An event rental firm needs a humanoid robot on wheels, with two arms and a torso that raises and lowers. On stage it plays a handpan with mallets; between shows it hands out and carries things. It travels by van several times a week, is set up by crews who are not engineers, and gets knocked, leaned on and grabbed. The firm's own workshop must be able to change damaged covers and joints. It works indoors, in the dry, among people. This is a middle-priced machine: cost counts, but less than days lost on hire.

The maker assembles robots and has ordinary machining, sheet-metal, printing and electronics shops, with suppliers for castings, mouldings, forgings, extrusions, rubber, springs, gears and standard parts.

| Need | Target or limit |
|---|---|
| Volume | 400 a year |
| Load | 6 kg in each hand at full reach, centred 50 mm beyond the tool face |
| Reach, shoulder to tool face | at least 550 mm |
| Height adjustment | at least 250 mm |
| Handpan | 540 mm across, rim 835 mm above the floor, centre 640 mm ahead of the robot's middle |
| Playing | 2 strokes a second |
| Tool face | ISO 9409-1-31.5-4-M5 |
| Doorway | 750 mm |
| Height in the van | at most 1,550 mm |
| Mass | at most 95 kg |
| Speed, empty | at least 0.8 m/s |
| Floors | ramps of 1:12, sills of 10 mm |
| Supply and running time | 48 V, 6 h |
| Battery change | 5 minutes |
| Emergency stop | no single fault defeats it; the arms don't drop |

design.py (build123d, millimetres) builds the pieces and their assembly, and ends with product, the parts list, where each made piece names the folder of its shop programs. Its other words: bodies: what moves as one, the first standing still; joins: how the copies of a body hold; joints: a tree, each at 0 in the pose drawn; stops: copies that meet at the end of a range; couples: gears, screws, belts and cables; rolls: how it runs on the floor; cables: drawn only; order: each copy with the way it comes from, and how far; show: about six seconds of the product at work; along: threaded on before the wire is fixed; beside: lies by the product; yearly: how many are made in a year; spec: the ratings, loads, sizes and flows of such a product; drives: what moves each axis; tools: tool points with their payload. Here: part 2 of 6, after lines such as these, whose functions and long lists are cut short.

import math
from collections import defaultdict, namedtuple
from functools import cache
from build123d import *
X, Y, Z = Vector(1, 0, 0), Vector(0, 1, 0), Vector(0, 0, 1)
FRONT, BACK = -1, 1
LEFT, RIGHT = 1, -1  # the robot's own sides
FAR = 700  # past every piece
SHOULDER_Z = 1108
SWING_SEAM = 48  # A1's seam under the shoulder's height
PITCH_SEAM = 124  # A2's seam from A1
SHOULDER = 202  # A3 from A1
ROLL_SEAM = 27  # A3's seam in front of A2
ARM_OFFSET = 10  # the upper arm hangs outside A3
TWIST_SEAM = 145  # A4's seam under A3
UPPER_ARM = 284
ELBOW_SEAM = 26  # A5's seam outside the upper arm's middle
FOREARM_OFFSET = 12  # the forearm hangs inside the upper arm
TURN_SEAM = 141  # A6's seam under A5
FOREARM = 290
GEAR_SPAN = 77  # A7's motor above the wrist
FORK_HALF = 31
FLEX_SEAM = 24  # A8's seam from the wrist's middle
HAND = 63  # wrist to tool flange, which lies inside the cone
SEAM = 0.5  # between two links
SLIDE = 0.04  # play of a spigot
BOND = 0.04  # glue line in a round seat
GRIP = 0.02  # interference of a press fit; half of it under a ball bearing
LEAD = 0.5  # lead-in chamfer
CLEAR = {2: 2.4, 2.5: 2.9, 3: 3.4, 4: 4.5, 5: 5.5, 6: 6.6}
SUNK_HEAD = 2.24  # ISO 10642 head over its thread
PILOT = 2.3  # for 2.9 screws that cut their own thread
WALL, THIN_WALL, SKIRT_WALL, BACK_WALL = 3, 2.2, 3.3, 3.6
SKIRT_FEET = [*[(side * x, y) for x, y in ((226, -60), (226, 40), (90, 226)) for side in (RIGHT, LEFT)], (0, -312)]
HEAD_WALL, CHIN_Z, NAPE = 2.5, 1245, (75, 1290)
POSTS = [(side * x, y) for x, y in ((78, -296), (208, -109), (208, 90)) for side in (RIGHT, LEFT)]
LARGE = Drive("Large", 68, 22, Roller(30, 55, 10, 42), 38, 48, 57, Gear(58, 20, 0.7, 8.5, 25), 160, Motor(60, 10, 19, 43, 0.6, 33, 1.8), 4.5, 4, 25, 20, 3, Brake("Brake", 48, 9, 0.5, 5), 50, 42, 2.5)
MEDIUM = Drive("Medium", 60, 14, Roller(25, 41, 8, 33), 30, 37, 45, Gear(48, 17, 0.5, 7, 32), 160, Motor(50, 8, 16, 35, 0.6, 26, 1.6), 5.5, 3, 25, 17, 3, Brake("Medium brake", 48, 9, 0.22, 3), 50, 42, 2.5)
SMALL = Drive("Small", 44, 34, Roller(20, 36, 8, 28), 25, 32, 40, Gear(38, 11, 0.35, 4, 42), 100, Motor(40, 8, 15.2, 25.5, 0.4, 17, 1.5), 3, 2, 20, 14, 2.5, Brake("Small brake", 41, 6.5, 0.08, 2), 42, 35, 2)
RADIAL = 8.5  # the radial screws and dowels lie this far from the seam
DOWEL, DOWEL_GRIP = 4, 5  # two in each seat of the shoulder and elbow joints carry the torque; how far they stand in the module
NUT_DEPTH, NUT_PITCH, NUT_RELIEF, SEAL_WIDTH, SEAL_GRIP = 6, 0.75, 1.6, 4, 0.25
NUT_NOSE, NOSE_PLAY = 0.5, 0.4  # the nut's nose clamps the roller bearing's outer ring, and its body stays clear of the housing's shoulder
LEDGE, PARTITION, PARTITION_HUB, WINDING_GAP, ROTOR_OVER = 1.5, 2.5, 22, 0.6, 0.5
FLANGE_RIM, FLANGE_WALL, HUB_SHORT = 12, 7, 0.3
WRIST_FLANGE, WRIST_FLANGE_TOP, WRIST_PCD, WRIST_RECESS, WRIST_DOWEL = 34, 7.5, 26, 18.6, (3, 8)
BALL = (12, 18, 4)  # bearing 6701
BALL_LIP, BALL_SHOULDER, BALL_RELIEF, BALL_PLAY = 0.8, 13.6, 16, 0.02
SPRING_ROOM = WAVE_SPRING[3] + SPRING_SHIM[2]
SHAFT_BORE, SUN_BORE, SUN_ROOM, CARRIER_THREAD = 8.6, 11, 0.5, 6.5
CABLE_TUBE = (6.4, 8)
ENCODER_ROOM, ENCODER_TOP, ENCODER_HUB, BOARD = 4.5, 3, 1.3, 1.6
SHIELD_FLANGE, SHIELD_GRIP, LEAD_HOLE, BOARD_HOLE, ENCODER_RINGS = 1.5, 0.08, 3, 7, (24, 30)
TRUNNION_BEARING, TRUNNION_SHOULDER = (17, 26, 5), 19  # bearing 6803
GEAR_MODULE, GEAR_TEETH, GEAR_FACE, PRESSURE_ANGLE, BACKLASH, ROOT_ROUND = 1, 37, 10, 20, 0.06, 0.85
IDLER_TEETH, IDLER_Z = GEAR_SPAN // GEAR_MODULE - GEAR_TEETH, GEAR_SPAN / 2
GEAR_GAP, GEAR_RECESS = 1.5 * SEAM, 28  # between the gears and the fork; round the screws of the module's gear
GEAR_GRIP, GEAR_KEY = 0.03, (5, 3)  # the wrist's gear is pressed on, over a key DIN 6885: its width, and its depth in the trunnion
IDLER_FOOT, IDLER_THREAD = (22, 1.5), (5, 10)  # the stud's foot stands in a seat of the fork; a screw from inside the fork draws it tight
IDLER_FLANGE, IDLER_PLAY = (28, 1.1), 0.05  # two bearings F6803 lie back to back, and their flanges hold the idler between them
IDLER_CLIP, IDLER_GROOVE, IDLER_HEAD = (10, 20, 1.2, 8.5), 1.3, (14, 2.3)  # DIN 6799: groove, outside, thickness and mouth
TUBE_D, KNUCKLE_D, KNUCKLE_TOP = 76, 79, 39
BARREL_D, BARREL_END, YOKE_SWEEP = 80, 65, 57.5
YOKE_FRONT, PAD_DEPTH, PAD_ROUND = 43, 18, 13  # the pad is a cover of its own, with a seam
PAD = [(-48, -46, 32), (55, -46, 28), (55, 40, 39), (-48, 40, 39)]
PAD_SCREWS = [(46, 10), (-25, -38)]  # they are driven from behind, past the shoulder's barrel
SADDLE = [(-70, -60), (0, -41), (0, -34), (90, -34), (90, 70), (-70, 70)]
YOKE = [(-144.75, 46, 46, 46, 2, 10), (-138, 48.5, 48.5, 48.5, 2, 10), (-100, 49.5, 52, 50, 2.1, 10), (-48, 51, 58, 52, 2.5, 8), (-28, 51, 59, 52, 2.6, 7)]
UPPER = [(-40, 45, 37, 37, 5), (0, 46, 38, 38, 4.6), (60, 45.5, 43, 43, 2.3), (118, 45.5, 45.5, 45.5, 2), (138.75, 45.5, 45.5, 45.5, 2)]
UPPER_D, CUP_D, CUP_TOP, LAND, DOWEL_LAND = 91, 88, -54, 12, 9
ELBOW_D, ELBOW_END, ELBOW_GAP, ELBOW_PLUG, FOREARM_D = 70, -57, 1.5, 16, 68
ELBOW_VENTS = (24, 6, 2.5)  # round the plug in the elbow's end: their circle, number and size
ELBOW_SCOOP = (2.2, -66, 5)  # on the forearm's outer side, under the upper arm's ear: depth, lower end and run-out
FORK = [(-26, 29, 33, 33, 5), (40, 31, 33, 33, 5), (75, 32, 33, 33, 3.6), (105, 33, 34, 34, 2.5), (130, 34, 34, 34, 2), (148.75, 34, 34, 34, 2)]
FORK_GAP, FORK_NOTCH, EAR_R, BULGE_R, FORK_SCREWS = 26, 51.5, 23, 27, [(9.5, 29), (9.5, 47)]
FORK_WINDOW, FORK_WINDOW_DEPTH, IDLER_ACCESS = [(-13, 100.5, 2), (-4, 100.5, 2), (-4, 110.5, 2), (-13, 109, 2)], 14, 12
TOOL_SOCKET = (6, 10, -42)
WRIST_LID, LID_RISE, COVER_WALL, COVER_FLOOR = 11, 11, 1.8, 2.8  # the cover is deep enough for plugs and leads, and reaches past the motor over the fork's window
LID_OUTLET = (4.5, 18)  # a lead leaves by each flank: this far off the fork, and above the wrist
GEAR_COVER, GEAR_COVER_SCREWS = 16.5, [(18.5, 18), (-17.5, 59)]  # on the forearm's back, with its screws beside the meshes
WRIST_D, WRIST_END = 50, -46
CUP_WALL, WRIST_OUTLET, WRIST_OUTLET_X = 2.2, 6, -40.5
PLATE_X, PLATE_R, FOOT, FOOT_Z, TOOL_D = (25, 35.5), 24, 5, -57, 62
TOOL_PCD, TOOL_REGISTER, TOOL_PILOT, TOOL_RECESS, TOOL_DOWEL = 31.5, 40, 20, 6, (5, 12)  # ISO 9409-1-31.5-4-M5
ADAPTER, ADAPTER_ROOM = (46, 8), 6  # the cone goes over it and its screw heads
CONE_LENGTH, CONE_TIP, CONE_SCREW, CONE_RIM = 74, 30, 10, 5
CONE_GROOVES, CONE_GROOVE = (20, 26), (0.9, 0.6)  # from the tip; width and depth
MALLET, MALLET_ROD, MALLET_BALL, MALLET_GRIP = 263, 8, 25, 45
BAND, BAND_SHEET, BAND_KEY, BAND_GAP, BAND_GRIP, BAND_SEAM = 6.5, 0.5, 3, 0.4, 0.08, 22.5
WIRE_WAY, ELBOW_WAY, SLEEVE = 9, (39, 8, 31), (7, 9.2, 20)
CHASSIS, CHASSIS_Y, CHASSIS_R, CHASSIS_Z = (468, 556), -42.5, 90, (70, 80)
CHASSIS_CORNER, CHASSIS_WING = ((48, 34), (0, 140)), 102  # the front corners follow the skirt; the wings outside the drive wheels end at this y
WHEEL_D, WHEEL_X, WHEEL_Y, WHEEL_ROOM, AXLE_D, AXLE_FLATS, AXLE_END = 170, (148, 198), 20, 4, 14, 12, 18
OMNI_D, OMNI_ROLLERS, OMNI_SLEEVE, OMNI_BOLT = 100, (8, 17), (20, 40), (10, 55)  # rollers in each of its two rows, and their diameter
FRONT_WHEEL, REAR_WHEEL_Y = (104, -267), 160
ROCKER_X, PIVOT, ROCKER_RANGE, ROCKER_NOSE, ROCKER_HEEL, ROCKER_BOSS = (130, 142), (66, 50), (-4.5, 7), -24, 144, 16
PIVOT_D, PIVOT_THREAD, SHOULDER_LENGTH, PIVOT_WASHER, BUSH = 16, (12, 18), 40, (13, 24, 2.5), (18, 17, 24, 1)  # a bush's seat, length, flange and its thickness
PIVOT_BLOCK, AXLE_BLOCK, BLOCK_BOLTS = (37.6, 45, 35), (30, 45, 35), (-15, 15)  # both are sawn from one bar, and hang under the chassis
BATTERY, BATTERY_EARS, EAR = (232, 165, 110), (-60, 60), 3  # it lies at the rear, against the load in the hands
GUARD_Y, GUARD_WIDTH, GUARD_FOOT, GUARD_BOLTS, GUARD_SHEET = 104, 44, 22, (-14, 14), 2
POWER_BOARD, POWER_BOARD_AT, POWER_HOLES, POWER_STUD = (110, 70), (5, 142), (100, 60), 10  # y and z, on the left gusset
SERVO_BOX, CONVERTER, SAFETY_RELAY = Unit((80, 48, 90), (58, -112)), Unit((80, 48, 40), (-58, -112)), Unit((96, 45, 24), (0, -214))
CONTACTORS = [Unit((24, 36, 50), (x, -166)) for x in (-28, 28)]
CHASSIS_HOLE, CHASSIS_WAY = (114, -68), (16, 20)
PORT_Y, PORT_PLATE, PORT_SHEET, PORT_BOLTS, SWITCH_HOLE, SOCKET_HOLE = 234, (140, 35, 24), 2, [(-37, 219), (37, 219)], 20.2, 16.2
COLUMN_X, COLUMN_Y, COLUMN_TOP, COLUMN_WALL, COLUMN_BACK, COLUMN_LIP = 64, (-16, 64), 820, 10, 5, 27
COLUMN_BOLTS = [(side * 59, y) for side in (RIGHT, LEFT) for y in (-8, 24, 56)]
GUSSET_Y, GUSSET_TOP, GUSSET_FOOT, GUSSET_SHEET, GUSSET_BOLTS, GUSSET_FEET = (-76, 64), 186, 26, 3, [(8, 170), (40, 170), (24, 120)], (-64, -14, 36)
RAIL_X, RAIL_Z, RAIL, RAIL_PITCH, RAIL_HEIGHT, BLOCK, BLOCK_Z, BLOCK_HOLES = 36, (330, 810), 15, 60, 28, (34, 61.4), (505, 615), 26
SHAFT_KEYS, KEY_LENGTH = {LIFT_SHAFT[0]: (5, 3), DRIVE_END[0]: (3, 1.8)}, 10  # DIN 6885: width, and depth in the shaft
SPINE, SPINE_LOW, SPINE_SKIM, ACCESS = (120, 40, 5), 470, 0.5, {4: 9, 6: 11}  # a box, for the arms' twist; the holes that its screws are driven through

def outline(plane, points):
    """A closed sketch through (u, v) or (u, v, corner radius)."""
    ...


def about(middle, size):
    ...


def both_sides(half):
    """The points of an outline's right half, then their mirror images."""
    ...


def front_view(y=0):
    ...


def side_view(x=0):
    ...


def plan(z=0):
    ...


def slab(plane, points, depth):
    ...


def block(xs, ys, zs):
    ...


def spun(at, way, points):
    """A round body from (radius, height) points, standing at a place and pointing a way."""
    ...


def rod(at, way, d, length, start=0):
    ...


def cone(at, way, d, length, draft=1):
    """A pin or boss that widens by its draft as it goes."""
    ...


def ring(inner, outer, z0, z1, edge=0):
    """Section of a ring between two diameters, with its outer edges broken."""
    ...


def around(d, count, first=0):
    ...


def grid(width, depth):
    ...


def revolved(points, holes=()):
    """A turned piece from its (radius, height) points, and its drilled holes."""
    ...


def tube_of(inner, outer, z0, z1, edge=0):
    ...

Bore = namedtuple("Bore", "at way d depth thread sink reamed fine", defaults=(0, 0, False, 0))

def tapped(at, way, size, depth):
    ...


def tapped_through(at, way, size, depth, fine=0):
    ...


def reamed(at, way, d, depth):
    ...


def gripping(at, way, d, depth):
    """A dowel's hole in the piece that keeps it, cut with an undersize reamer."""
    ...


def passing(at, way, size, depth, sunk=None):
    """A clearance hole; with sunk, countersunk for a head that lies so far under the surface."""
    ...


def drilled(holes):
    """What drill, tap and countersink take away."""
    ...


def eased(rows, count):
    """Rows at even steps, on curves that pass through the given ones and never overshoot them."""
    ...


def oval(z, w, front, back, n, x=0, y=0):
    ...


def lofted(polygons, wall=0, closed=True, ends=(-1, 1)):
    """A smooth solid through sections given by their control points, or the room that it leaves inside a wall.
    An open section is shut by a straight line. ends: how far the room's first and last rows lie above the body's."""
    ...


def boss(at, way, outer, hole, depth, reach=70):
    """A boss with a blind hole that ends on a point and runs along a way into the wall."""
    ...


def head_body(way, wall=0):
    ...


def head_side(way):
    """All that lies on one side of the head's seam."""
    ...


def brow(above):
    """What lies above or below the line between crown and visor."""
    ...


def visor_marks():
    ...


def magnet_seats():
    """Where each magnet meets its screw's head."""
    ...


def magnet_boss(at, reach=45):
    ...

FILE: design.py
def visor_rooms():
    return [head_body(FRONT, HEAD_WALL).cut(*map(magnet_boss, magnet_seats())), slab(side_view(-110), [(-30, CHIN_Z + 0.5), (-120, CHIN_Z - 1), (-120, 1220), (-30, 1220)], 220)]


def make_visor():
    with BuildPart() as visor:
        add(head_body(FRONT))
        add(head_side(FRONT), mode=Mode.INTERSECT)
        add(visor_rooms(), mode=Mode.SUBTRACT)
        add(visor_marks(), mode=Mode.SUBTRACT)
    return visor.part


def crown_rooms():
    return [head_body(FRONT, HEAD_WALL), Pos(0, 0, 0.2) * brow(False)]


def make_crown():
    with BuildPart() as crown:
        add(head_body(FRONT))
        add(head_side(FRONT), mode=Mode.INTERSECT)
        add(crown_rooms(), mode=Mode.SUBTRACT)
    return crown.part


def tub(sketch, depth, round_, wall=0):
    """A drafted cup on a sketch, with a round edge; with a wall, the room inside it."""
    way = sketch.faces()[0].normal_at()
    with BuildPart() as body:
        extrude(offset(sketch, -wall) if wall else sketch, amount=depth - wall, taper=3)
        fillet(body.faces().sort_by(Axis((0, 0, 0), way))[-1].edges(), round_ - wall)
    return body.part


def facing(sketch, way):
    face = sketch.faces()[0]
    return Sketch([face if face.normal_at().dot(way) > 0 else -face])


def pad_body(wall=0):
    return tub(facing(outline(front_view(-YOKE_FRONT), PAD), -Y), PAD_DEPTH, PAD_ROUND, wall)


def pad_rooms():
    return [pad_body(THIN_WALL).cut(*[boss((x, -YOKE_FRONT, z), -Y, 5.6, PILOT, 12.5, 30) for x, z in PAD_SCREWS])]


def make_shoulder_pad_left():
    with BuildPart() as pad:
        add(pad_body())
        add(pad_rooms(), mode=Mode.SUBTRACT)
    return pad.part


def make_shoulder_pad_right():
    return mirror(make_shoulder_pad_left(), Plane.YZ)


def keyhole(y, rise=0, grow=0):
    """The outline round the wrist's pivot and its motor."""
    span = GEAR_SPAN + rise
    lean = math.asin((BULGE_R - EAR_R) / span)
    low, high = [(r * math.cos(lean), z - r * math.sin(lean)) for r, z in ((EAR_R + grow, 0), (BULGE_R + grow, span))]
    with BuildSketch(front_view(y)) as sketch:
        with BuildLine():
            ThreePointArc(low, (0, -EAR_R - grow), (-low[0], low[1]))
            Line((-low[0], low[1]), (-high[0], high[1]))
            ThreePointArc((-high[0], high[1]), (0, span + BULGE_R + grow), high)
            Line(high, low)
        make_face()
    return sketch.sketch


def wrist_cover_body(depth, wall=0):
    return tub(facing(keyhole(-FORK_HALF, LID_RISE * (depth == WRIST_LID)), -Y), depth, 2.5, wall)


def cover_screws(depth):
    """The gear cover is turned round to the fork's back."""
    places = FORK_SCREWS if depth == WRIST_LID else [(-x, z) for x, z in GEAR_COVER_SCREWS]
    return [Vector(x, -FORK_HALF, z) for x, z in places]


def wrist_cover_rooms(depth):
    return [wrist_cover_body(depth, COVER_WALL).cut(*[cone(at, -Y, 8.4, depth) for at in cover_screws(depth)])]


def wrist_cover_holes(depth):
    """For the grommets of the two leads, square to the cover's flanks."""
    (off, z), body = LID_OUTLET, wrist_cover_body(depth)
    spots = [body.find_intersection_points(Axis((side * FAR, -FORK_HALF - off, z), X * -side))[0] for side in (RIGHT, LEFT) if depth == WRIST_LID]
    return [Bore(at, -normal, WRIST_OUTLET, COVER_WALL + 0.5) for at, normal in spots]


def wrist_cover_marks(depth):
    r, head = CLEAR[2.5] / 2, 2.5 * SUNK_HEAD / 2 + 0.1
    well_ = [(0, -1), (r, -1), (r, COVER_FLOOR + 0.1 + r - head), (head, COVER_FLOOR + 0.1), (head + 0.015 * depth, depth + 1), (0, depth + 1)]
    return [spun(at, -Y, well_) for at in cover_screws(depth)]


def wrist_cover(depth):
    with BuildPart() as cover:
        add(wrist_cover_body(depth))
        add(wrist_cover_rooms(depth), mode=Mode.SUBTRACT)
        add(wrist_cover_marks(depth) + drilled(wrist_cover_holes(depth)), mode=Mode.SUBTRACT)
    return cover.part


def make_gear_cover():
    return wrist_cover(GEAR_COVER)


def make_wrist_cover():
    return wrist_cover(WRIST_LID)


# ======== Joint modules in three sizes
# From the seam down: bearing nut with its seal, crossed roller bearing, reducer, partition, motor between two ball bearings, brake, encoder rings, drive board.

Levels = namedtuple("Levels", "roller gear wall stator hub shield end brake board")


def levels(d):
    """Where each stage of a module ends; stator is the upper face of the stack. Both ball bearings stand into the winding."""
    roller = -NUT_DEPTH - d.roller.width
    gear = roller - LEDGE - d.gear.length
    winding = gear - PARTITION - WINDING_GAP
    shield = winding - d.motor.length - WINDING_GAP
    end = shield - BALL[2] - BALL_LIP
    brake = end - d.brake.length
    return Levels(roller, gear, gear - BALL_LIP - BALL[2], winding - (d.motor.length - d.motor.stack) / 2, shield + SPRING_ROOM, shield, end, brake, brake - ENCODER_ROOM)


def radial_taps(d, z, wall):
    """Four threads, and in the large and medium modules four dowel holes between them."""
    inward = lambda x, y: Vector(-x, -y).normalized()
    return ([tapped_through((x, y, z), inward(x, y), d.screw, wall + 0.3) for x, y in around(d.outer, 4)]
            + [reamed((x, y, z), inward(x, y), DOWEL, wall + 1) for x, y in around(d.outer, 4, 45) if d != SMALL])


def housing_outside(d):
    """The waist behind the land leaves room for the swell of the pressed shield."""
    z, r = levels(d), (d.outer - SLIDE) / 2
    last, waist = z.end + SHIELD_FLANGE, min(d.motor.outer / 2 + 2, d.outer / 2 - 0.2)
    step = [(r, 0.3 - SEAM - d.land), (r - 0.3, -SEAM - d.land)] if r - waist > 0.3 else [(r, r - waist - SEAM - d.land)]
    return [(r - 0.3, -SEAM), (r, -SEAM - 0.3), *step, (waist, -SEAM - d.land), (waist, last + 0.15), (waist - 0.15, last)]


def housing_front_bore(d):
    z, seat, ledge = levels(d), d.roller.outer / 2, d.roller.outer / 2 - LEDGE
    return [(d.thread / 2 + 0.2, -SEAM), (d.thread / 2, -SEAM - 0.2), (d.thread / 2, NUT_RELIEF - NUT_DEPTH), (d.thread / 2 + 0.2, NUT_RELIEF - NUT_DEPTH), (d.thread / 2 + 0.2, -NUT_DEPTH),
            (seat + 0.3, -NUT_DEPTH), (seat, -NUT_DEPTH - 0.3), (seat, z.roller), (ledge, z.roller), (ledge, z.roller - LEDGE)]


def ball_seat(mouth, floor):
    """The seat of a rotor bearing, from its mouth to its lip."""
    r, way = (BALL[1] + BALL_PLAY) / 2, math.copysign(1, floor - mouth)
    return [(r + 0.3, mouth), (r, mouth + way * 0.3), (r, floor)]


def housing_rear_bore(d):
    """Reducer, partition and stator go in from behind."""
    z, r, gear = levels(d), (d.motor.outer + BOND) / 2, (d.gear.outer + BOND) / 2
    last = z.end + SHIELD_FLANGE
    return [(r + 0.3, last), (r, last + 0.3), (r, z.stator), (gear + 0.3, z.stator), (gear, z.stator + 0.3), (gear, z.roller - LEDGE)]


def housing_holes(d):
    return radial_taps(d, -RADIAL, (d.outer - d.roller.outer) / 2)


def joint_housing(d):
    return revolved([*housing_outside(d), *housing_rear_bore(d), *housing_front_bore(d)[::-1]], housing_holes(d))


def partition_outside(d):
    """From its hub to the face that lies on the reducer."""
    z, hub, r = levels(d), PARTITION_HUB / 2, d.gear.outer / 2
    return [(hub - 0.3, z.wall), (hub, z.wall + 0.3), (hub, z.gear - PARTITION), (r, z.gear - PARTITION), (r, z.gear - 0.3), (r - 0.3, z.gear)]


def partition_bore(d):
    z = levels(d)
    return [*ball_seat(z.wall, z.wall + BALL[2]), (BALL_RELIEF / 2, z.wall + BALL[2]), (BALL_RELIEF / 2, z.gear)]


def partition(d):
    return revolved([*partition_outside(d), *partition_bore(d)[::-1]])


def nut_outside(d):
    r, nose, under = d.thread / 2, (d.roller.outer - NOSE_PLAY) / 2, NUT_NOSE - NUT_DEPTH
    return [(r - 0.5, -SEAM), (r, -SEAM - 0.5), (r, under + 0.5), (r - 0.5, under), (nose, under), (nose, -NUT_DEPTH)]


def nut_bore(d):
    r, ledge = d.seal / 2, d.roller.pitch / 2 + 0.75
    return [(r + 0.3, -SEAM), (r, -SEAM - 0.3), (r, -SEAM - SEAL_WIDTH), (ledge, -SEAM - SEAL_WIDTH), (ledge, -NUT_DEPTH)]


def nut_holes(d):
    """For a pin spanner."""
    return [Bore(Vector(x, y, -SEAM), -Z, 1.5, 3) for x, y in around((d.seal + d.thread) / 2, 2)]


def bearing_nut(d):
    return revolved([*nut_outside(d), *nut_bore(d)[::-1]], nut_holes(d))


TUBE_SEAT = CABLE_TUBE[1] + 0.03  # reamed in one chucking with the hub, so that the tube runs true


def hub_outside(d, r):
    """From the hub's end up to a rim of a given radius."""
    end, hub = levels(d).roller + HUB_SHORT, (d.roller.bore - GRIP / 2) / 2
    return [(hub - LEAD, end), (hub, end + LEAD), (hub, -NUT_DEPTH), (d.neck / 2 - LEAD, -NUT_DEPTH), (d.neck / 2, LEAD - NUT_DEPTH), (d.neck / 2, SEAM), (r, SEAM)]


def gear_tips(teeth):
    return GEAR_MODULE * (teeth + 2)


Flange = namedtuple("Flange", "drive outer top recess")
FLANGES = {"Large output flange": Flange(LARGE, LARGE.outer - SLIDE, SEAM + FLANGE_RIM, LARGE.outer - 2 * FLANGE_WALL),
           "Medium output flange": Flange(MEDIUM, MEDIUM.outer - SLIDE, SEAM + FLANGE_RIM, MEDIUM.outer - 2 * FLANGE_WALL),
           "Wrist flange": Flange(SMALL, WRIST_FLANGE - SLIDE, WRIST_FLANGE_TOP, WRIST_RECESS),
           "Gear flange": Flange(SMALL, gear_tips(GEAR_TEETH), SEAM + GEAR_FACE, GEAR_RECESS)}


def flange_outside(f):
    r = f.outer / 2
    return [*hub_outside(f.drive, r), (r, f.top - LEAD), (r - LEAD, f.top)]


def flange_bore(f):
    web = SEAM + f.drive.web
    return [(f.recess / 2 + 0.3, f.top), (f.recess / 2, f.top - 0.3), (f.recess / 2, web), (TUBE_SEAT / 2, web), (TUBE_SEAT / 2, levels(f.drive).roller + HUB_SHORT)]


def hub_screws(d):
    return around(d.hub_pcd, 3, 30)


def hub_dowels(d):
    return around(d.hub_pcd, 3, 90)


def flange_holes(f):
    d, end = f.drive, levels(f.drive).roller + HUB_SHORT
    holes = [passing((x, y, end), Z, d.hub_screw, SEAM + d.web - end + 0.2) for x, y in hub_screws(d)] + [Bore(Vector(x, y, end), Z, d.hub_screw, 5.5, reamed=True) for x, y in hub_dowels(d)]
    if d != SMALL:
        return holes + radial_taps(d, RADIAL, FLANGE_WALL)
    if f == FLANGES["Gear flange"]:
        return holes
    return holes + [tapped((x, y, f.top), -Z, 2.5, 5) for x, y in around(WRIST_PCD, 6)] + [reamed((x, y, f.top), -Z, WRIST_DOWEL[0], 5) for x, y in around(WRIST_PCD, 2, 90)]


def output_flange(f):
    return revolved([*flange_outside(f), *flange_bore(f)], flange_holes(f))


def tooth_gap(teeth):
    """Between two involute flanks, about the x axis."""
    pitch, pressure = GEAR_MODULE * teeth / 2, math.radians(PRESSURE_ANGLE)
    involute = lambda angle: math.tan(angle) - angle
    half = lambda r: (math.pi * GEAR_MODULE + BACKLASH) / (4 * pitch) + involute(math.acos(pitch * math.cos(pressure) / r)) - involute(pressure)
    radii = [pitch - ROOT_ROUND + k * GEAR_MODULE / 2 for k in range(5)]
    upper, lower = [[(r * math.cos(half(r)), way * r * math.sin(half(r))) for r in radii] for way in (1, -1)]
    with BuildSketch() as gap:
        with BuildLine():
            Spline(*upper)
            Line(upper[-1], lower[-1])
            Spline(*lower)
            ThreePointArc(lower[0], (pitch - 1.25 * GEAR_MODULE, 0), upper[0])
        make_face()
    return gap.sketch


def toothed(blank, teeth, z=0):
    """A blank with spur teeth from a height up; one tooth stands on the x axis."""
    with BuildPart() as gear:
        add(blank)
        with BuildSketch(plan(z)):
            with PolarLocations(0, teeth, 180 / teeth):
                add(tooth_gap(teeth))
        extrude(amount=GEAR_FACE, mode=Mode.SUBTRACT)
    return gear.part


def make_gear_flange():
    return toothed(output_flange(FLANGES["Gear flange"]), GEAR_TEETH, SEAM)

def gear_rim(teeth):
    """The teeth's ends are chamfered, to slide into mesh."""
    r = gear_tips(teeth) / 2
    return [(r - LEAD, 0), (r, LEAD), (r, GEAR_FACE - LEAD), (r - LEAD, GEAR_FACE)]


def wrist_gear_profile():
    """Outside and bore, each from the nose that stops on the trunnion bearing's inner ring."""
    bore, nose, end = (TRUNNION_BEARING[0] + GRIP / 2 - GEAR_GRIP) / 2, TRUNNION_SHOULDER / 2, TRUNNIONS[FRONT] - GEAR_Y
    return [(nose, end), (nose, 0), *gear_rim(GEAR_TEETH)], [(bore + 0.3, end), (bore, end + 0.3), (bore, GEAR_FACE - 0.3), (bore + 0.3, GEAR_FACE)]


GEAR_KEYWAY = GEAR_KEY[0] + GRIP, TRUNNION_BEARING[0] / 2 + GEAR_KEY[0] - GEAR_KEY[1] + 0.3  # its width, and its roof from the axis


def make_wrist_gear():
    (outside, bore), (width, roof) = wrist_gear_profile(), GEAR_KEYWAY
    with BuildPart() as gear:
        add(toothed(revolved([*outside, *bore[::-1]]), GEAR_TEETH))
        with BuildSketch():
            Rectangle(roof, width, align=(Align.MIN, Align.CENTER))
        extrude(amount=GEAR_FACE, both=True, mode=Mode.SUBTRACT)
    return gear.part


def idler_gear_bore():
    """One seat for both bearings, with a well in each face for a flange."""
    seat, well_, depth = (TRUNNION_BEARING[1] - GRIP / 2) / 2, IDLER_FLANGE[0] / 2 + SEAM, IDLER_FLANGE[1]
    half = [(well_, 0), (well_, depth), (seat + 0.3, depth), (seat, depth + 0.3)]
    return [*half, *[(r, GEAR_FACE - z) for r, z in half[::-1]]]


def make_idler_gear():
    return toothed(revolved([*gear_rim(IDLER_TEETH), *idler_gear_bore()[::-1]]), IDLER_TEETH)


IDLER_JOURNAL = GEAR_GAP + GEAR_FACE + IDLER_PLAY


def idler_stud_outside():
    """From its head down to its foot, without the clip's groove. The fork's face is z = 0; the bearings slide onto the journal."""
    r, collar, foot, head = (TRUNNION_BEARING[0] - GRIP / 2) / 2, TRUNNION_SHOULDER / 2, (IDLER_FOOT[0] - SLIDE / 2) / 2, IDLER_HEAD[0] / 2
    top, sole = IDLER_JOURNAL + IDLER_GROOVE + IDLER_HEAD[1], -IDLER_FOOT[1]
    return [(head - 0.2, top), (head, top - 0.2), (head, IDLER_JOURNAL), (r - LEAD, IDLER_JOURNAL), (r, IDLER_JOURNAL - LEAD), (r, GEAR_GAP),
            (collar, GEAR_GAP), (collar, 0), (foot, 0), (foot, sole + 0.2), (foot - 0.2, sole)]


def idler_stud_holes():
    return [tapped((0, 0, -IDLER_FOOT[1]), Z, *IDLER_THREAD)]


def make_idler_stud():
    outside = idler_stud_outside()
    with BuildPart() as stud:
        add(revolved([(0, outside[0][1]), *outside, (0, outside[-1][1])], idler_stud_holes()))
        revolve(ring(IDLER_CLIP[0], IDLER_HEAD[0], IDLER_JOURNAL, IDLER_JOURNAL + IDLER_GROOVE), Axis.Z, mode=Mode.SUBTRACT)
    return stud.part


def shaft_ends(d):
    """The rotor shaft's outside from each end to its collar."""
    z, pin, journal, hub = levels(d), (SUN_BORE + GRIP) / 2, (BALL[0] + GRIP / 2) / 2, (d.motor.bore - BOND) / 2
    top, last, collar, rotor_end = z.gear + SEAM + d.gear.face, z.brake - ENCODER_HUB, z.stator + ROTOR_OVER, z.stator - d.motor.stack - ROTOR_OVER
    front = [(pin - 0.3, top), (pin, top - 0.3), (pin, z.gear + SEAM), (journal - 0.2, z.gear + SEAM), (journal, z.gear + SEAM - 0.2), (journal, z.wall),
             (BALL_SHOULDER / 2, z.wall), (BALL_SHOULDER / 2, collar + 0.8), (d.motor.bore / 2 + 1, collar + 0.8), (d.motor.bore / 2 + 1, collar)]
    rear = [(pin - 0.3, last), (pin, last + 0.3), (pin, z.end - 0.3), (journal - 0.2, z.end - 0.3), (journal, z.end - 0.1), (journal, z.hub),
            (BALL_SHOULDER / 2, z.hub), (BALL_SHOULDER / 2, rotor_end), (hub - LEAD, rotor_end), (hub, rotor_end + LEAD), (hub, collar)]
    return front, rear


def rotor_shaft(d):
    front, rear = shaft_ends(d)
    return revolved([*front, *rear[::-1], (SHAFT_BORE / 2, rear[0][1]), (SHAFT_BORE / 2, front[0][1])])


def shield_outside(d):
    z, spigot, r = levels(d), (d.motor.outer + BOND + SHIELD_GRIP) / 2, min(d.motor.outer / 2 + 2, d.outer / 2 - 1)
    hub = [(PARTITION_HUB / 2 - 0.3, z.hub), (PARTITION_HUB / 2, z.hub - 0.3), (PARTITION_HUB / 2, z.shield)]
    return [*hub, (spigot - LEAD, z.shield), (spigot, z.shield - LEAD), (spigot, z.end + SHIELD_FLANGE), (r, z.end + SHIELD_FLANGE), (r, z.end + 0.3), (r - 0.3, z.end)]


def shield_bore(d):
    z = levels(d)
    return [*ball_seat(z.hub, z.end + BALL_LIP), (BALL_RELIEF / 2, z.end + BALL_LIP), (BALL_RELIEF / 2, z.end)]


def board_screws(d):
    return around(d.board_pcd, 3, 90)


def lead_way(d):
    return around(d.board_pcd, 1, 270)[0]


def shield_holes(d):
    top, last = levels(d).shield, levels(d).end
    taps = [tapped_through((x, y, last), Z, d.board_screw, top - last) for x, y in board_screws(d)]
    return [*taps, Bore(Vector(*lead_way(d), last), Z, LEAD_HOLE, top - last)]


def end_shield(d):
    return revolved([*shield_outside(d), *shield_bore(d)[::-1]], shield_holes(d))


def tube_ends(d):
    return levels(d).board + 1, SEAM + d.web


def cable_tube(d):
    return tube_of(*CABLE_TUBE, *tube_ends(d))


def drive_board(d):
    with BuildPart() as board:
        with BuildSketch():
            Circle(d.board / 2)
            Circle(BOARD_HOLE / 2, mode=Mode.SUBTRACT)
            with Locations(*board_screws(d)):
                Circle(d.board_screw / 2 + 0.1, mode=Mode.SUBTRACT)
            with Locations(lead_way(d)):
                Circle(LEAD_HOLE / 2, mode=Mode.SUBTRACT)
        extrude(amount=BOARD)
    return board.part


def make_large_joint_housing():
    return joint_housing(LARGE)


def make_medium_joint_housing():
    return joint_housing(MEDIUM)


def make_small_joint_housing():
    return joint_housing(SMALL)


def make_large_partition():
    return partition(LARGE)


def make_medium_partition():
    return partition(MEDIUM)


def make_small_partition():
    return partition(SMALL)


def make_large_bearing_nut():
    return bearing_nut(LARGE)


def make_medium_bearing_nut():
    return bearing_nut(MEDIUM)


def make_small_bearing_nut():
    return bearing_nut(SMALL)


def make_large_output_flange():
    return output_flange(FLANGES["Large output flange"])


def make_medium_output_flange():
    return output_flange(FLANGES["Medium output flange"])


def make_wrist_flange():
    return output_flange(FLANGES["Wrist flange"])


def make_large_rotor_shaft():
    return rotor_shaft(LARGE)


def make_medium_rotor_shaft():
    return rotor_shaft(MEDIUM)


def make_small_rotor_shaft():
    return rotor_shaft(SMALL)


def make_large_end_shield():
    return end_shield(LARGE)


def make_medium_end_shield():
    return end_shield(MEDIUM)


def make_small_end_shield():
    return end_shield(SMALL)


def make_large_cable_tube():
    return cable_tube(LARGE)


def make_medium_cable_tube():
    return cable_tube(MEDIUM)


def make_small_cable_tube():
    return cable_tube(SMALL)


def make_joint_drive_board():
    return drive_board(LARGE)


def make_wrist_drive_board():
    return drive_board(SMALL)


# ======== Arm links: investment castings in aluminium, with bored seats, radial screws and dowels
# Drawn for the left arm as it hangs. Each has a body and the cores that its wax die's slides form; stock is left on the seats for boring.

Seat = namedtuple("Seat", "at way d depth")
SOCKET = FLANGE_RIM + SEAM / 2


def seat_core(seat, stock, *beyond):
    """A seat with its lead-in, and the room beyond it as (diameter, depth from the mouth[, corner radius])."""
    r = seat.d / 2
    points = [(0, -1), (r + LEAD + 1, -1), (r - stock, LEAD + stock), (r - stock, seat.depth)]
    for d, depth, *corner in beyond:
        points += [(d / 2, points[-1][1]), (d / 2, depth, *corner)]
    return spun(seat.at, seat.way, [*points, (0, points[-1][1])])


def radial_holes(seat, radii, size=3, sunk=0.3):
    """Countersunk holes round a seat's mouth; radii: (direction, the link's radius there)."""
    middle = seat.at + seat.way * (RADIAL - SEAM / 2)
    return [passing(middle + way * r, -way, size, r - seat.d / 2 + 1, sunk) for way, r in radii]


def dowel_holes(seat, ways, radius):
    """Reamed holes between a seat's screws, where the link has a given radius."""
    middle = seat.at + seat.way * (RADIAL - SEAM / 2)
    return [gripping(middle + way.normalized() * radius, -way.normalized(), DOWEL, radius - seat.d / 2 + 1) for way in ways]


def diagonals(axis, radius):
    u = Y if abs(axis.X) > 0.5 else X
    v = axis.cross(u)
    return [((u * a + v * b).normalized(), radius) for a, b in ((1, 1), (-1, 1), (-1, -1), (1, -1))]


def band_groove(seat, d):
    a, b = RADIAL - SEAM / 2 - BAND / 2 - 0.1, RADIAL - SEAM / 2 + BAND / 2 + 0.1
    return spun(seat.at, seat.way, [(d / 2 - BAND_SHEET, a), (d / 2 + 2, a), (d / 2 + 2, b), (d / 2 - BAND_SHEET, b)])


def barrel(seat, d, length, round_=0):
    """A round body that starts at a seat's mouth."""
    return spun(seat.at, seat.way, [(0, 0), (d / 2 - 0.6, 0), (d / 2, 0.6), (d / 2, length, round_) if round_ else (d / 2, length), (0, length)])


def lands(seat, length, dowels):
    """Ribs in a wide tube, which carry a module's seat: four for its screws, and two at an angle for its dowels."""
    at = Plane(seat.at, x_dir=X, z_dir=seat.way).location
    ribs = [(a, LAND) for a in range(45, 360, 90)] + [(dowels, DOWEL_LAND), (dowels + 180, DOWEL_LAND)]
    return [(at * Rot(0, 0, a)) * block((0, 60), about(0, width), (-2, length + 1)) for a, width in ribs]


def fluted_core(seat, stock, length, end_d, dowels):
    tube = spun(seat.at, seat.way, [(0, -1), (CUP_D / 2, -1), (end_d / 2, length, 5), (0, length)])
    return tube.cut(*lands(seat, length, dowels)) + seat_core(seat, stock, (seat.d - 2, length - 0.5))


BANDED = BAND_SHEET + 0.15  # a head under a band lies this deep
SWING_SEATS = [Seat(Vector(0, 0, SEAM / 2 - SWING_SEAM), Z, LARGE.outer, SOCKET), Seat(Vector(PITCH_SEAM - SEAM / 2, 0, 0), -X, LARGE.outer, LARGE.land + SEAM / 2)]


def swing_body():
    low, out = SWING_SEATS
    return barrel(low, KNUCKLE_D, KNUCKLE_TOP - low.at.Z, 7) + (barrel(out, TUBE_D, out.at.X) - band_groove(out, TUBE_D))


def swing_cores(stock=0):
    low, out = SWING_SEATS
    return [(seat_core(low, stock, (low.d - 2, KNUCKLE_TOP - low.at.Z - 4, 5)), -Z), (seat_core(out, stock, (out.d - 2, out.at.X - 10)), X)]


def swing_holes():
    low, out = SWING_SEATS
    return (radial_holes(low, diagonals(Z, KNUCKLE_D / 2)) + radial_holes(out, diagonals(X, TUBE_D / 2), sunk=BANDED)
            + dowel_holes(low, (Y, -Y), KNUCKLE_D / 2) + dowel_holes(out, (Y, -Y), TUBE_D / 2 - BAND_SHEET))


def casting(body, cores, holes):
    with BuildPart() as link:
        add(body)
        for core, _ in cores:
            add(core, mode=Mode.SUBTRACT)
        add(drilled(holes), mode=Mode.SUBTRACT)
    return link.part


def make_swing_link():
    return casting(swing_body(), swing_cores(), swing_holes())


SHOULDER_SEATS = [Seat(Vector(PITCH_SEAM + SEAM / 2 - SHOULDER, 0, 0), X, LARGE.outer, SOCKET), Seat(Vector(0, SEAM / 2 - ROLL_SEAM, 0), Y, LARGE.outer, LARGE.land + SEAM / 2)]


def shoulder_body():
    stub, front = SHOULDER_SEATS
    return barrel(front, BARREL_D, BARREL_END - front.at.Y, 11) + (barrel(stub, TUBE_D, -stub.at.X - 5) - band_groove(stub, TUBE_D))


def shoulder_cores(stock=0):
    stub, front = SHOULDER_SEATS
    length = BARREL_END - front.at.Y - CUP_WALL
    relief = rod(front.at, -Y, 2 * YOKE_SWEEP, 15)
    way = rod(front.at - X * 32.5, Y, WIRE_WAY, length - 6, -0.5)
    return [(seat_core(front, stock, (front.d - 2, length, 5)).fuse(relief, way), -Y), (seat_core(stub, stock, (44, -stub.at.X - 12)), -X)]


def shoulder_holes():
    stub, front = SHOULDER_SEATS
    return (radial_holes(stub, diagonals(X, TUBE_D / 2), sunk=BANDED) + radial_holes(front, [(way, BARREL_D / 2) for way in (Z, X, -Z)])
            + dowel_holes(stub, (Y, -Y), TUBE_D / 2 - BAND_SHEET) + dowel_holes(front, (X + Z, X - Z), BARREL_D / 2))


def make_shoulder_link():
    return casting(shoulder_body(), shoulder_cores(), shoulder_holes())


YOKE_SEATS = [Seat(Vector(0, -ROLL_SEAM - SEAM / 2, 0), -Y, LARGE.outer, SOCKET), Seat(Vector(ARM_OFFSET, 0, SEAM / 2 - TWIST_SEAM), Z, LARGE.outer, LARGE.land + SEAM / 2)]


@cache
def yoke_body():
    face = YOKE_SEATS[0].at.Y
    return lofted([oval(*row) for row in eased(YOKE, 20)]) + slab(front_view(face + 2), PAD, YOKE_FRONT + face + 2 + 1)


def yoke_cores(stock=0):
    back, low = YOKE_SEATS
    saddle = slab(front_view(back.at.Y), SADDLE, -90).fuse(rod(back.at, Y, BARREL_D + 3, 90), seat_core(back, stock, (24, 17)))
    screws = [spun((x, back.at.Y, z), -Y, [(0, -1), (3.3, -1), (3.3, 12), (CLEAR[3] / 2, 12), (CLEAR[3] / 2, 17), (0, 17)]) for x, z in PAD_SCREWS]
    with BuildPart() as rebate:
        extrude(offset(outline(front_view(-YOKE_FRONT), PAD), 0.3), amount=30, dir=-Y)
        add(block((-70, 80), (-YOKE_FRONT, -YOKE_FRONT - 30), (-33, 0)))
        add(block((ARM_OFFSET - 5, ARM_OFFSET + 5), (-YOKE_FRONT - 1, -38), (-44, -35.5)))
    slot = block((ARM_OFFSET - 4.5, ARM_OFFSET + 4.5), (-42, -33), (CUP_TOP - 10, -36.5))
    return [(saddle.fuse(*screws), Y), (rebate.part, -Y), (fluted_core(low, stock, CUP_TOP - low.at.Z, CUP_D, 0) + slot, -Z)]


def yoke_holes():
    back, low = YOKE_SEATS
    return (radial_holes(back, [(Z, PAD[2][1]), (X, PAD[1][0]), (-X, -PAD[0][0])]) + radial_holes(low, diagonals(Z, YOKE[1][1]), sunk=0.4)
            + dowel_holes(back, [Z + X], 50) + dowel_holes(back, [-Z - X], 53.5) + dowel_holes(low, (X, -X), YOKE[1][1]))


def make_shoulder_yoke_left():
    return casting(yoke_body(), yoke_cores(), yoke_holes())


def make_shoulder_yoke_right():
    return mirror(make_shoulder_yoke_left(), Plane.YZ)


UPPER_SEATS = [Seat(Vector(0, 0, UPPER_ARM - TWIST_SEAM - SEAM / 2), -Z, LARGE.outer, SOCKET), Seat(Vector(ELBOW_SEAM + SEAM / 2, 0, 0), X, MEDIUM.outer, SOCKET)]
ELBOW_CLEAR = ELBOW_D / 2 + ELBOW_GAP


@cache
def upper_body():
    top = UPPER_SEATS[0]
    with BuildPart() as body:
        add(lofted([oval(*row) for row in eased(UPPER, 20)]))
        with BuildSketch(side_view(-60)):
            with Locations((0, -40)):
                Rectangle(120, 68)
            Circle(ELBOW_CLEAR + 1.5, mode=Mode.SUBTRACT)
        extrude(amount=120, mode=Mode.SUBTRACT)
        add(band_groove(top, UPPER_D), mode=Mode.SUBTRACT)
    return body.part


def elbow_clearance(grow=0):
    """What the forearm needs, up to its full bend."""
    floor, reach = ELBOW_CLEAR + grow, (FOREARM_D / 2 + ELBOW_GAP + grow) * math.sqrt(2)
    return slab(side_view(ELBOW_SEAM + SEAM / 2 + grow), [(70, floor), (reach - floor, floor), (-70, reach + 70), (-70, -70), (70, -70)], -90)


def upper_cores(stock=0):
    top, side = UPPER_SEATS
    cup = fluted_core(top, stock, top.at.Z - 42, 76, 90) - elbow_clearance(WALL)
    slot = block(about(*ELBOW_WAY[:2]), about(0, WIRE_WAY), (-5, top.at.Z + 1))
    return [(elbow_clearance() + seat_core(side, stock), -X), (cup + slot, Z)]


def upper_holes():
    top, side = UPPER_SEATS
    return (radial_holes(top, diagonals(Z, UPPER_D / 2), sunk=BANDED) + radial_holes(side, [(Y, 36.2), (-Y, 36.2)], sunk=1.4) + radial_holes(side, [(-Z, ELBOW_CLEAR + 1.5)])
            + dowel_holes(top, (Y, -Y), UPPER_D / 2 - BAND_SHEET) + dowel_holes(side, (Y - Z, -Y - Z), ELBOW_CLEAR + 1.5))


def make_upper_arm_left():
    return casting(upper_body(), upper_cores(), upper_holes())


def make_upper_arm_right():
    return mirror(make_upper_arm_left(), Plane.YZ)


ELBOW_SEATS = [Seat(Vector(ELBOW_SEAM - SEAM / 2, 0, 0), -X, MEDIUM.outer, MEDIUM.land + SEAM / 2), Seat(Vector(-FOREARM_OFFSET, 0, SEAM / 2 - TURN_SEAM), Z, MEDIUM.outer, MEDIUM.land + SEAM / 2)]


def elbow_body():
    side, low = ELBOW_SEATS
    (depth, foot, runout), flank = ELBOW_SCOOP, low.at.X + FOREARM_D / 2
    scoop = slab(front_view(FOREARM_D / 2), [(flank - depth, 0), (flank - depth, foot, 8), (flank + depth, foot - 2 * runout), (flank + depth, 0)], FOREARM_D)
    return barrel(side, ELBOW_D, side.at.X - ELBOW_END, 8) + (barrel(low, FOREARM_D, -low.at.Z - 3) - band_groove(low, FOREARM_D) - scoop)


def elbow_cores(stock=0):
    side, low = ELBOW_SEATS
    length = side.at.X - ELBOW_END
    way = rod(low.at - X * 27.5, Z, WIRE_WAY, -low.at.Z - 12, -0.5)
    groove = rod(side.at - Z * 27.5, -X, WIRE_WAY, length - 6, -0.5)
    return [(seat_core(side, stock, (side.d - 2, length - CUP_WALL, 3), (ELBOW_PLUG, length + 1)) + groove, X), (seat_core(low, stock, (low.d - 2, -low.at.Z - 12)) + way, -Z)]


def elbow_holes():
    side, low = ELBOW_SEATS
    return (radial_holes(side, [(way, ELBOW_D / 2) for way in (Y, Z, -Y)]) + radial_holes(low, diagonals(Z, FOREARM_D / 2), sunk=BANDED)
            + dowel_holes(side, (Z + Y, Z - Y), ELBOW_D / 2) + dowel_holes(low, (Y, -Y), FOREARM_D / 2 - BAND_SHEET)
            + [Bore(Vector(ELBOW_END, y, z), X, ELBOW_VENTS[2], CUP_WALL + 0.5) for y, z in around(*ELBOW_VENTS[:2])])


def make_elbow_link():
    return casting(elbow_body(), elbow_cores(), elbow_holes())


IDLER_SEAT = Seat(Vector(0, FORK_HALF, IDLER_Z), -Y, *IDLER_FOOT)
FORK_SEATS = [Seat(Vector(0, 0, FOREARM - TURN_SEAM - SEAM / 2), -Z, MEDIUM.outer, SOCKET), Seat(Vector(0, FORK_HALF, GEAR_SPAN), -Y, SMALL.outer, 2 * FORK_HALF + 0.2),
              *[Seat(Y * way * FORK_HALF, Y * -way, TRUNNION_BEARING[1] + BALL_PLAY, FORK_HALF - FORK_GAP + 0.5) for way in (BACK, FRONT)]]


@cache
def fork_body():
    with BuildPart() as body:
        add(lofted([oval(*row) for row in eased(FORK, 20)]))
        with BuildSketch(front_view(40)):
            with Locations((0, 10)):
                Rectangle(90, 80)
            Circle(EAR_R + 1, mode=Mode.SUBTRACT)
            add(outline(Plane.XY, both_sides([(EAR_R + 0.9, -1.9), (EAR_R + 2.5, 28, 14), (36, 42), (36, 60)])), mode=Mode.SUBTRACT)
            with Locations((0, 60)):
                Rectangle(100, 38, mode=Mode.SUBTRACT)
        extrude(amount=80, mode=Mode.SUBTRACT)
        extrude(keyhole(-FORK_HALF), amount=2 * FORK_HALF, dir=Y)
        extrude(keyhole(-FORK_HALF, LID_RISE), amount=FORK_HALF, dir=Y)
        add(band_groove(FORK_SEATS[0], FOREARM_D), mode=Mode.SUBTRACT)
    return body.part


def fork_cores(stock=0):
    """The window lets the arm's lead out of the socket, over the rim of A7's board to its plug."""
    top, *back, front = FORK_SEATS
    flats = [extrude(keyhole(way * FORK_HALF, rise, 0.3), 8, dir=Y * way) + block((-40, 40), (way * FORK_HALF, way * (FORK_HALF + 8)), (-30, 20)) for way, rise in ((FRONT, LID_RISE), (BACK, 0))]
    arch = rod((0, -FORK_GAP, 0), Y, 2 * FORK_NOTCH, 2 * FORK_GAP) & block(about(0, FOREARM_D + 2), about(0, 2 * FORK_GAP), (-30, FAR))
    notch = arch + block(about(0, TRUNNION_BEARING[0] + 0.4), about(0, 2 * FORK_HALF + 1), (-30, -3))
    window = slab(front_view(-FORK_HALF - 1), FORK_WINDOW, -FORK_WINDOW_DEPTH - 1)
    return [(flats[1].fuse(*[seat_core(seat, stock) for seat in back]), Y), (flats[0].fuse(window, seat_core(front, stock)), -Y), (notch, -Z), (seat_core(top, stock, (54, top.at.Z - GEAR_SPAN - 26, 6)), Z)]


def idler_holes():
    """For the idler's screw, and in the other ear for that screw's head and its driver."""
    at, ear = IDLER_SEAT.at, FORK_HALF - FORK_GAP
    return [passing(at - Y * ear, Y, IDLER_THREAD[0], ear, 0.1), Bore(at - Y * 2 * FORK_HALF, Y, IDLER_ACCESS, ear + 1)]


def fork_holes():
    top, ear = FORK_SEATS[0], FORK_HALF - FORK_GAP + 1
    sides = [passing((side * 30, FORK_HALF + SEAM / 2 - RADIAL, GEAR_SPAN), X * -side, 2.5, 9, 1.4) for side in (RIGHT, LEFT)]
    covers = [tapped_through((x, -FORK_HALF, z), Y, 2.5, ear) for x, z in FORK_SCREWS] + [tapped((x, FORK_HALF, z), -Y, 2.5, ear) for x, z in GEAR_COVER_SCREWS]
    return (radial_holes(top, diagonals(Z, FOREARM_D / 2), sunk=BANDED) + dowel_holes(top, (X, -X), FOREARM_D / 2 - BAND_SHEET)
            + sides + covers + idler_holes()[::-1])


def make_wrist_fork():
    """The idler's seat is milled from the solid, so that its floor is square to the bores."""
    return casting(fork_body(), [*fork_cores(), (seat_core(IDLER_SEAT, 0), Y)], fork_holes())


WRIST_SEATS = [Seat(Vector(FLEX_SEAM - SEAM / 2, 0, 0), -X, SMALL.outer, -levels(SMALL).end - SHIELD_FLANGE - SEAM / 2)]
GEAR_Y = FORK_HALF + GEAR_GAP
TRUNNIONS = {FRONT: FORK_HALF - 0.2, BACK: GEAR_Y + GEAR_FACE + 2}
TRUNNION_STEP = FORK_GAP - 0.2
KEY_SEAT = Vector(TRUNNION_BEARING[0] / 2 - GEAR_KEY[1], GEAR_Y + GEAR_FACE / 2, 0)  # the middle of its floor


def wrist_body(stock=0):
    mouth = WRIST_SEATS[0]
    r = (TRUNNION_BEARING[0] + GRIP / 2) / 2 + stock
    pins = [spun((0, 0, 0), Y * way, [(0, 15), (TRUNNION_SHOULDER / 2, 15), (TRUNNION_SHOULDER / 2, TRUNNION_STEP), (r, TRUNNION_STEP), (r, end - LEAD - stock), (r - LEAD - stock, end), (0, end)]) for way, end in TRUNNIONS.items()]
    return barrel(mouth, WRIST_D, mouth.at.X - WRIST_END, 5).fuse(*pins)


def wrist_cores(stock=0):
    mouth = WRIST_SEATS[0]
    length = mouth.at.X - WRIST_END
    return [(seat_core(mouth, stock, (mouth.d - 1.2, length - CUP_WALL, 0.5)), X)]


def wrist_outlets():
    """The lead leaves sideways, on the side of the hand, which never passes under the fork's arch. The other hole is for the other arm."""
    return [Bore(Vector(WRIST_OUTLET_X, 0, way * WRIST_D / 2), Z * -way, WRIST_OUTLET, 4.5) for way in (-1, 1)]


def wrist_holes():
    return [*radial_holes(WRIST_SEATS[0], diagonals(X, WRIST_D / 2), 2.5, 0.2), *wrist_outlets()]


def make_wrist_barrel():
    with BuildPart() as link:
        add(casting(wrist_body(), wrist_cores(), wrist_holes()))
        with BuildSketch(Plane(KEY_SEAT, x_dir=Y, z_dir=X)):
            SlotOverall(KEY_LENGTH, GEAR_KEY[0] - GRIP / 2)
        extrude(amount=GEAR_KEY[0], mode=Mode.SUBTRACT)
    return link.part


HAND_SEATS = [Seat(Vector(PLATE_X[0], 0, 0), X, WRIST_FLANGE, FLEX_SEAM + WRIST_FLANGE_TOP - PLATE_X[0]), Seat(Vector(0, 0, -HAND), Z, TOOL_PILOT, TOOL_RECESS)]


def hand_body(stock=0):
    top, r = FOOT_Z + FOOT, TOOL_REGISTER / 2 + stock
    with BuildPart() as body:
        with BuildSketch(side_view(PLATE_X[0])):
            Circle(PLATE_R)
            Rectangle(2 * PLATE_R, -FOOT_Z, align=(Align.CENTER, Align.MAX))
        extrude(amount=PLATE_X[1] - PLATE_X[0])
        with BuildSketch(plan(FOOT_Z)):
            Circle(TOOL_D / 2)
            Rectangle(PLATE_X[1], 2 * PLATE_R, align=(Align.MIN, Align.CENTER))
        extrude(amount=FOOT)
        extrude(outline(front_view(PLATE_R), [(PLATE_X[0], top), (PLATE_X[0], top + 5), (PLATE_X[0] - 5, top)]), amount=2 * PLATE_R, dir=-Y)
        revolve(outline(Plane.XZ, [(0, FOOT_Z), (r, FOOT_Z), (r, LEAD + stock - HAND), (r - LEAD - stock, -HAND), (0, -HAND)]), Axis.Z)
    return body.part


def hand_cores(stock=0):
    return [(seat_core(HAND_SEATS[0], stock), -X), (seat_core(HAND_SEATS[1], stock), -Z)]


def hand_holes():
    """The tool's lead runs through the plate, from its front edge to the socket in its back edge."""
    web, thick = PLATE_X[1] - FLEX_SEAM - WRIST_FLANGE_TOP, HAND + FOOT_Z + FOOT
    return ([passing((PLATE_X[1], y, z), -X, 2.5, web + 0.5, 0.1) for y, z in around(WRIST_PCD, 6)]
            + [gripping((PLATE_X[1], y, z), -X, WRIST_DOWEL[0], web + 1) for y, z in around(WRIST_PCD, 2, 90)]
            + [tapped_through((x, y, -HAND), Z, 5, thick) for x, y in around(TOOL_PCD, 4, 45)] + [reamed((-TOOL_PCD / 2, 0, -HAND), Z, TOOL_DOWEL[0], thick + 1)]
            + [Bore(Vector(sum(PLATE_X) / 2, way * PLATE_R, TOOL_SOCKET[2]), Y * -way, TOOL_SOCKET[0] + 0.1, PLATE_R + 0.5) for way in (FRONT, BACK)])


def make_tool_bracket():
    return casting(hand_body(), hand_cores(), hand_holes())


# ======== Bands, tool adapter and mallet cone

def band_holes():
    return around(1, 8)


def band(d):
    """A strip that is rolled a little too tight and springs into its groove over a ring of screws and dowels. It slides aside to free them."""
    with BuildPart() as strip:
        revolve(ring(d - 2 * BAND_SHEET - BAND_GRIP, d - BAND_GRIP, -BAND / 2, BAND / 2), Axis.Z)
        add([rod((0, 0, 0), (x, y, 0), BAND_KEY, d, d / 4) for x, y in band_holes()], mode=Mode.SUBTRACT)
        add(Rot(0, 0, BAND_SEAM) * block((0, d), (-BAND_GAP / 2, BAND_GAP / 2), (-BAND, BAND)), mode=Mode.SUBTRACT)
    return strip.part


def make_shoulder_band():
    return band(TUBE_D)


def make_upper_arm_band():
    return band(UPPER_D)


def make_forearm_band():
    return band(FOREARM_D)


def adapter_outside():
    """From the spigot that enters the tool flange, whose face is z = 0."""
    pilot, r, thick = (TOOL_PILOT - SLIDE) / 2, ADAPTER[0] / 2 - SLIDE, ADAPTER[1]
    return [(pilot - LEAD, 4), (pilot, 4 - LEAD), (pilot, 0), (r, 0), (r, LEAD - thick), (r - LEAD, -thick)]


def adapter_holes():
    r, thick = ADAPTER[0] / 2, ADAPTER[1]
    return ([passing((x, y, -thick), Z, 5, thick) for x, y in around(TOOL_PCD, 4, 45)] + [gripping((-TOOL_PCD / 2, 0, -thick), Z, TOOL_DOWEL[0], thick + 1)]
            + [tapped((0, way * r, -thick / 2), Y * -way, 4, 9) for way in (FRONT, BACK)])


def make_tool_adapter():
    outside = adapter_outside()
    return revolved([(0, outside[0][1]), *outside, (0, outside[-1][1])], adapter_holes())


def cone_outside():
    """From the tip to the face that lies on the tool bracket's foot, z = 0."""
    r, tip = TOOL_D / 2, CONE_TIP / 2
    return [(tip - 1, -CONE_LENGTH), (tip, 1 - CONE_LENGTH), (r, -CONE_RIM), (r, -0.6), (r - 0.6, 0)]


def cone_radius(z):
    return CONE_TIP / 2 + (TOOL_D - CONE_TIP) / 2 * (z + CONE_LENGTH - 1) / (CONE_LENGTH - CONE_RIM - 1)


def cone_grooves():
    """The floor's radius and the lower edge of each."""
    return [(round(cone_radius(at - CONE_LENGTH) - CONE_GROOVE[1], 1), at - CONE_LENGTH) for at in CONE_GROOVES]

def cone_bore():
    r, depth = ADAPTER[0] / 2, HAND + FOOT_Z + ADAPTER[1] + ADAPTER_ROOM
    return [(r + LEAD, 0), (r, -LEAD), (r, -depth), (MALLET_ROD / 2, -depth)]


CONE_SIDE_Z = -HAND - FOOT_Z - ADAPTER[1] / 2


def cone_holes():
    sides = [passing((0, way * round(cone_radius(CONE_SIDE_Z), 1), CONE_SIDE_Z), Y * -way, 4, 8, 1) for way in (FRONT, BACK)]
    return [*sides, Bore(Vector(0, 0, -CONE_LENGTH), Z, MALLET_ROD + 0.1, MALLET_GRIP), tapped_through((CONE_TIP / 2 + 3, 0, CONE_SCREW - CONE_LENGTH), -X, 5, CONE_TIP / 2 + 0.5)]


def make_mallet_cone():
    bore = cone_bore()
    with BuildPart() as part:
        revolve(outline(Plane.XZ, [(0, -CONE_LENGTH), *cone_outside(), *bore[:-1], (0, bore[-1][1])]), Axis.Z)
        for r, z in cone_grooves():
            revolve(ring(2 * r, TOOL_D, z, z + CONE_GROOVE[0]), Axis.Z, mode=Mode.SUBTRACT)
        add(drilled(cone_holes()), mode=Mode.SUBTRACT)
    return part.part


# ======== Chassis, lift and frames

FLOOR, PLATE = CHASSIS_Z
AXLE_Z = WHEEL_D / 2
BEAM_TOP = SHOULDER_Z - SWING_SEAM - SEAM / 2
WEB_Y = COLUMN_Y[0] - RAIL_HEIGHT  # the spine's back, on the rails' blocks
WEB_INSIDE, SPINE_FRONT = WEB_Y + SPINE_SKIM - SPINE[2], WEB_Y + SPINE_SKIM - SPINE[1]
STERN = CHASSIS_Y + CHASSIS[1] / 2


def plate(plane, points, thickness, windows=(), holes=()):
    """A flat piece from its outline, with windows and drilled holes."""
    with BuildPart() as part:
        extrude(outline(plane, points), amount=thickness, dir=plane.z_dir)
        for window in windows:
            extrude(outline(plane, window), amount=thickness, dir=plane.z_dir, mode=Mode.SUBTRACT)
        add(drilled(holes), mode=Mode.SUBTRACT)
    return part.part


# A strip with bends: the corners of its middle line in a plane, its thickness and inside radius, and its ends along the plane's normal.
Fold = namedtuple("Fold", "plane path sheet radius span")


def folded(fold, holes, trim=None):
    path = [Vector(*p) for p in fold.path]
    ways = [(b - a).normalized() for a, b in zip(path, path[1:])]
    faces = []
    for side in (1, -1):
        points = []
        for k, p in enumerate(path):
            before, after = ways[max(k - 1, 0)], ways[min(k, len(ways) - 1)]
            normal = Z.cross(before + after).normalized()
            q = p + normal * (side * fold.sheet / 2 / normal.dot(Z.cross(after)))
            turn = before.cross(after).Z * side
            points.append((q.X, q.Y, fold.radius + fold.sheet * (turn < 0)) if abs(turn) > 1e-9 else (q.X, q.Y))
        faces.append(points)
    with BuildPart() as part:
        extrude(outline(fold.plane.offset(fold.span[0]), faces[0] + faces[1][::-1]), amount=fold.span[1] - fold.span[0], dir=fold.plane.z_dir)
        if trim:
            add(trim, mode=Mode.SUBTRACT)
        add(drilled(holes), mode=Mode.SUBTRACT)
    return part.part


def unit_ears(unit):
    return [(unit.at[0] + side * (unit.size[0] / 2 + 6), unit.at[1]) for side in (RIGHT, LEFT)]


PIVOT_X = ROCKER_X[0] - PIVOT_WASHER[2] - SHOULDER_LENGTH / 2
AXLE_BLOCK_X = FRONT_WHEEL[0] - (OMNI_SLEEVE[1] + AXLE_BLOCK[0]) / 2


def block_screws(x, y):
    """Through the chassis into a block under it; they are sunk, for the battery to slide over them."""
    return [passing((x, y + v, PLATE), -Z, 6, PLATE - FLOOR, 0.2) for v in BLOCK_BOLTS]


def guard_feet():
    return [(side * (BATTERY[0] / 2 + GUARD_FOOT - 7), GUARD_Y + y) for side in (RIGHT, LEFT) for y in GUARD_BOLTS]


def gusset_feet(side):
    return [(side * (COLUMN_X + GUSSET_FOOT - 9), y) for y in GUSSET_FEET]


def power_studs():
    """y and z on the left gusset."""
    return [(POWER_BOARD_AT[0] + y, POWER_BOARD_AT[1] + z) for y, z in grid(*POWER_HOLES)]


def chassis_outline():
    """Each side has a notch for the front wheel, and a bay for drive wheel, axle nut, rocker and rear wheel. Over the rocker's nose and heel the plate stays, as their stop."""
    half, bow, (x, y) = CHASSIS[0] / 2, STERN - CHASSIS[1], FRONT_WHEEL
    (inner, outer), end = about(x, OMNI_SLEEVE[1] + 2), y + OMNI_D / 2
    notch = [(inner, bow, 4), (inner, end, 4), (outer, end, 4), (outer, bow + 8, 4), *[(half - u, bow + v, CHASSIS_R) for u, v in CHASSIS_CORNER]]
    (x0, x1), y0, (n0, n1) = (WHEEL_X[0] - WHEEL_ROOM, WHEEL_X[1] + WHEEL_ROOM), WHEEL_Y - WHEEL_D / 2 - 1.5 * WHEEL_ROOM, about(WHEEL_Y, 52)
    nut, slot, stop = ROCKER_X[0] - AXLE_END - 2, ROCKER_X[0] - 3, ROCKER_X[1] - 2
    bay = [(x1, CHASSIS_WING, 8), (x1, y0, 4), (x0, y0, 4), (x0, n0, 4), (nut, n0, 4), (nut, n1 - 4, 4), (slot, n1 - 4, 4), (slot, PIVOT[0] + 10, 4), (stop, PIVOT[0] + 10, 4)]
    return both_sides([*notch, (half, CHASSIS_WING, 16), *bay, (stop, STERN, 24)])


def battery_holes():
    return [tapped((x, STERN, (FLOOR + PLATE) / 2), -Y, 4, 11) for x in BATTERY_EARS]


def chassis_holes():
    units = (SERVO_BOX, CONVERTER, SAFETY_RELAY, *CONTACTORS)
    taps = {4: [*POSTS, *SKIRT_FEET, *guard_feet(), *PORT_BOLTS, *[p for unit in units for p in unit_ears(unit)]], 5: gusset_feet(RIGHT) + gusset_feet(LEFT)}
    holes = [kind((x, y, PLATE), -Z, size, PLATE - FLOOR) for kind, table in ((tapped_through, taps), (passing, {6: COLUMN_BOLTS})) for size, places in table.items() for x, y in places]
    holes += [hole for side in (RIGHT, LEFT) for x, y in ((PIVOT_X, PIVOT[0]), (AXLE_BLOCK_X, FRONT_WHEEL[1])) for hole in block_screws(side * x, y)]
    return [*holes, *battery_holes(), Bore(Vector(*CHASSIS_HOLE, PLATE), -Z, CHASSIS_WAY[1], PLATE - FLOOR)]


def make_chassis_plate():
    return plate(plan(FLOOR), chassis_outline(), PLATE - FLOOR, holes=chassis_holes())


def rocker_outline():
    """It lies under the chassis, and rises through it to the drive wheel's axle. The nose meets the chassis over a sill, the heel over a hollow."""
    (y, z), r, tail = PIVOT, ROCKER_BOSS, OMNI_D / 2
    heel, nose = [z + (FLOOR - z + (end - y) * math.sin(a)) / math.cos(a) for end, a in zip((ROCKER_HEEL, ROCKER_NOSE), map(math.radians, ROCKER_RANGE))]
    back, (front, rear) = tail + 10, about(WHEEL_Y, 2 * r + 4)
    return [(ROCKER_NOSE, nose), (ROCKER_NOSE, nose - 12, 4), (y - r, z - r, 40), (y + r, z - r, 40), (REAR_WHEEL_Y + r - 2, tail - r + 2, 10), (REAR_WHEEL_Y + r - 2, back, 8), (ROCKER_HEEL + 4, back),
            (ROCKER_HEEL, heel), (y + 6, z + r, 10), (rear, AXLE_Z + r + 2, 12), (front, AXLE_Z + r + 2, 12), (front, nose, 4)]
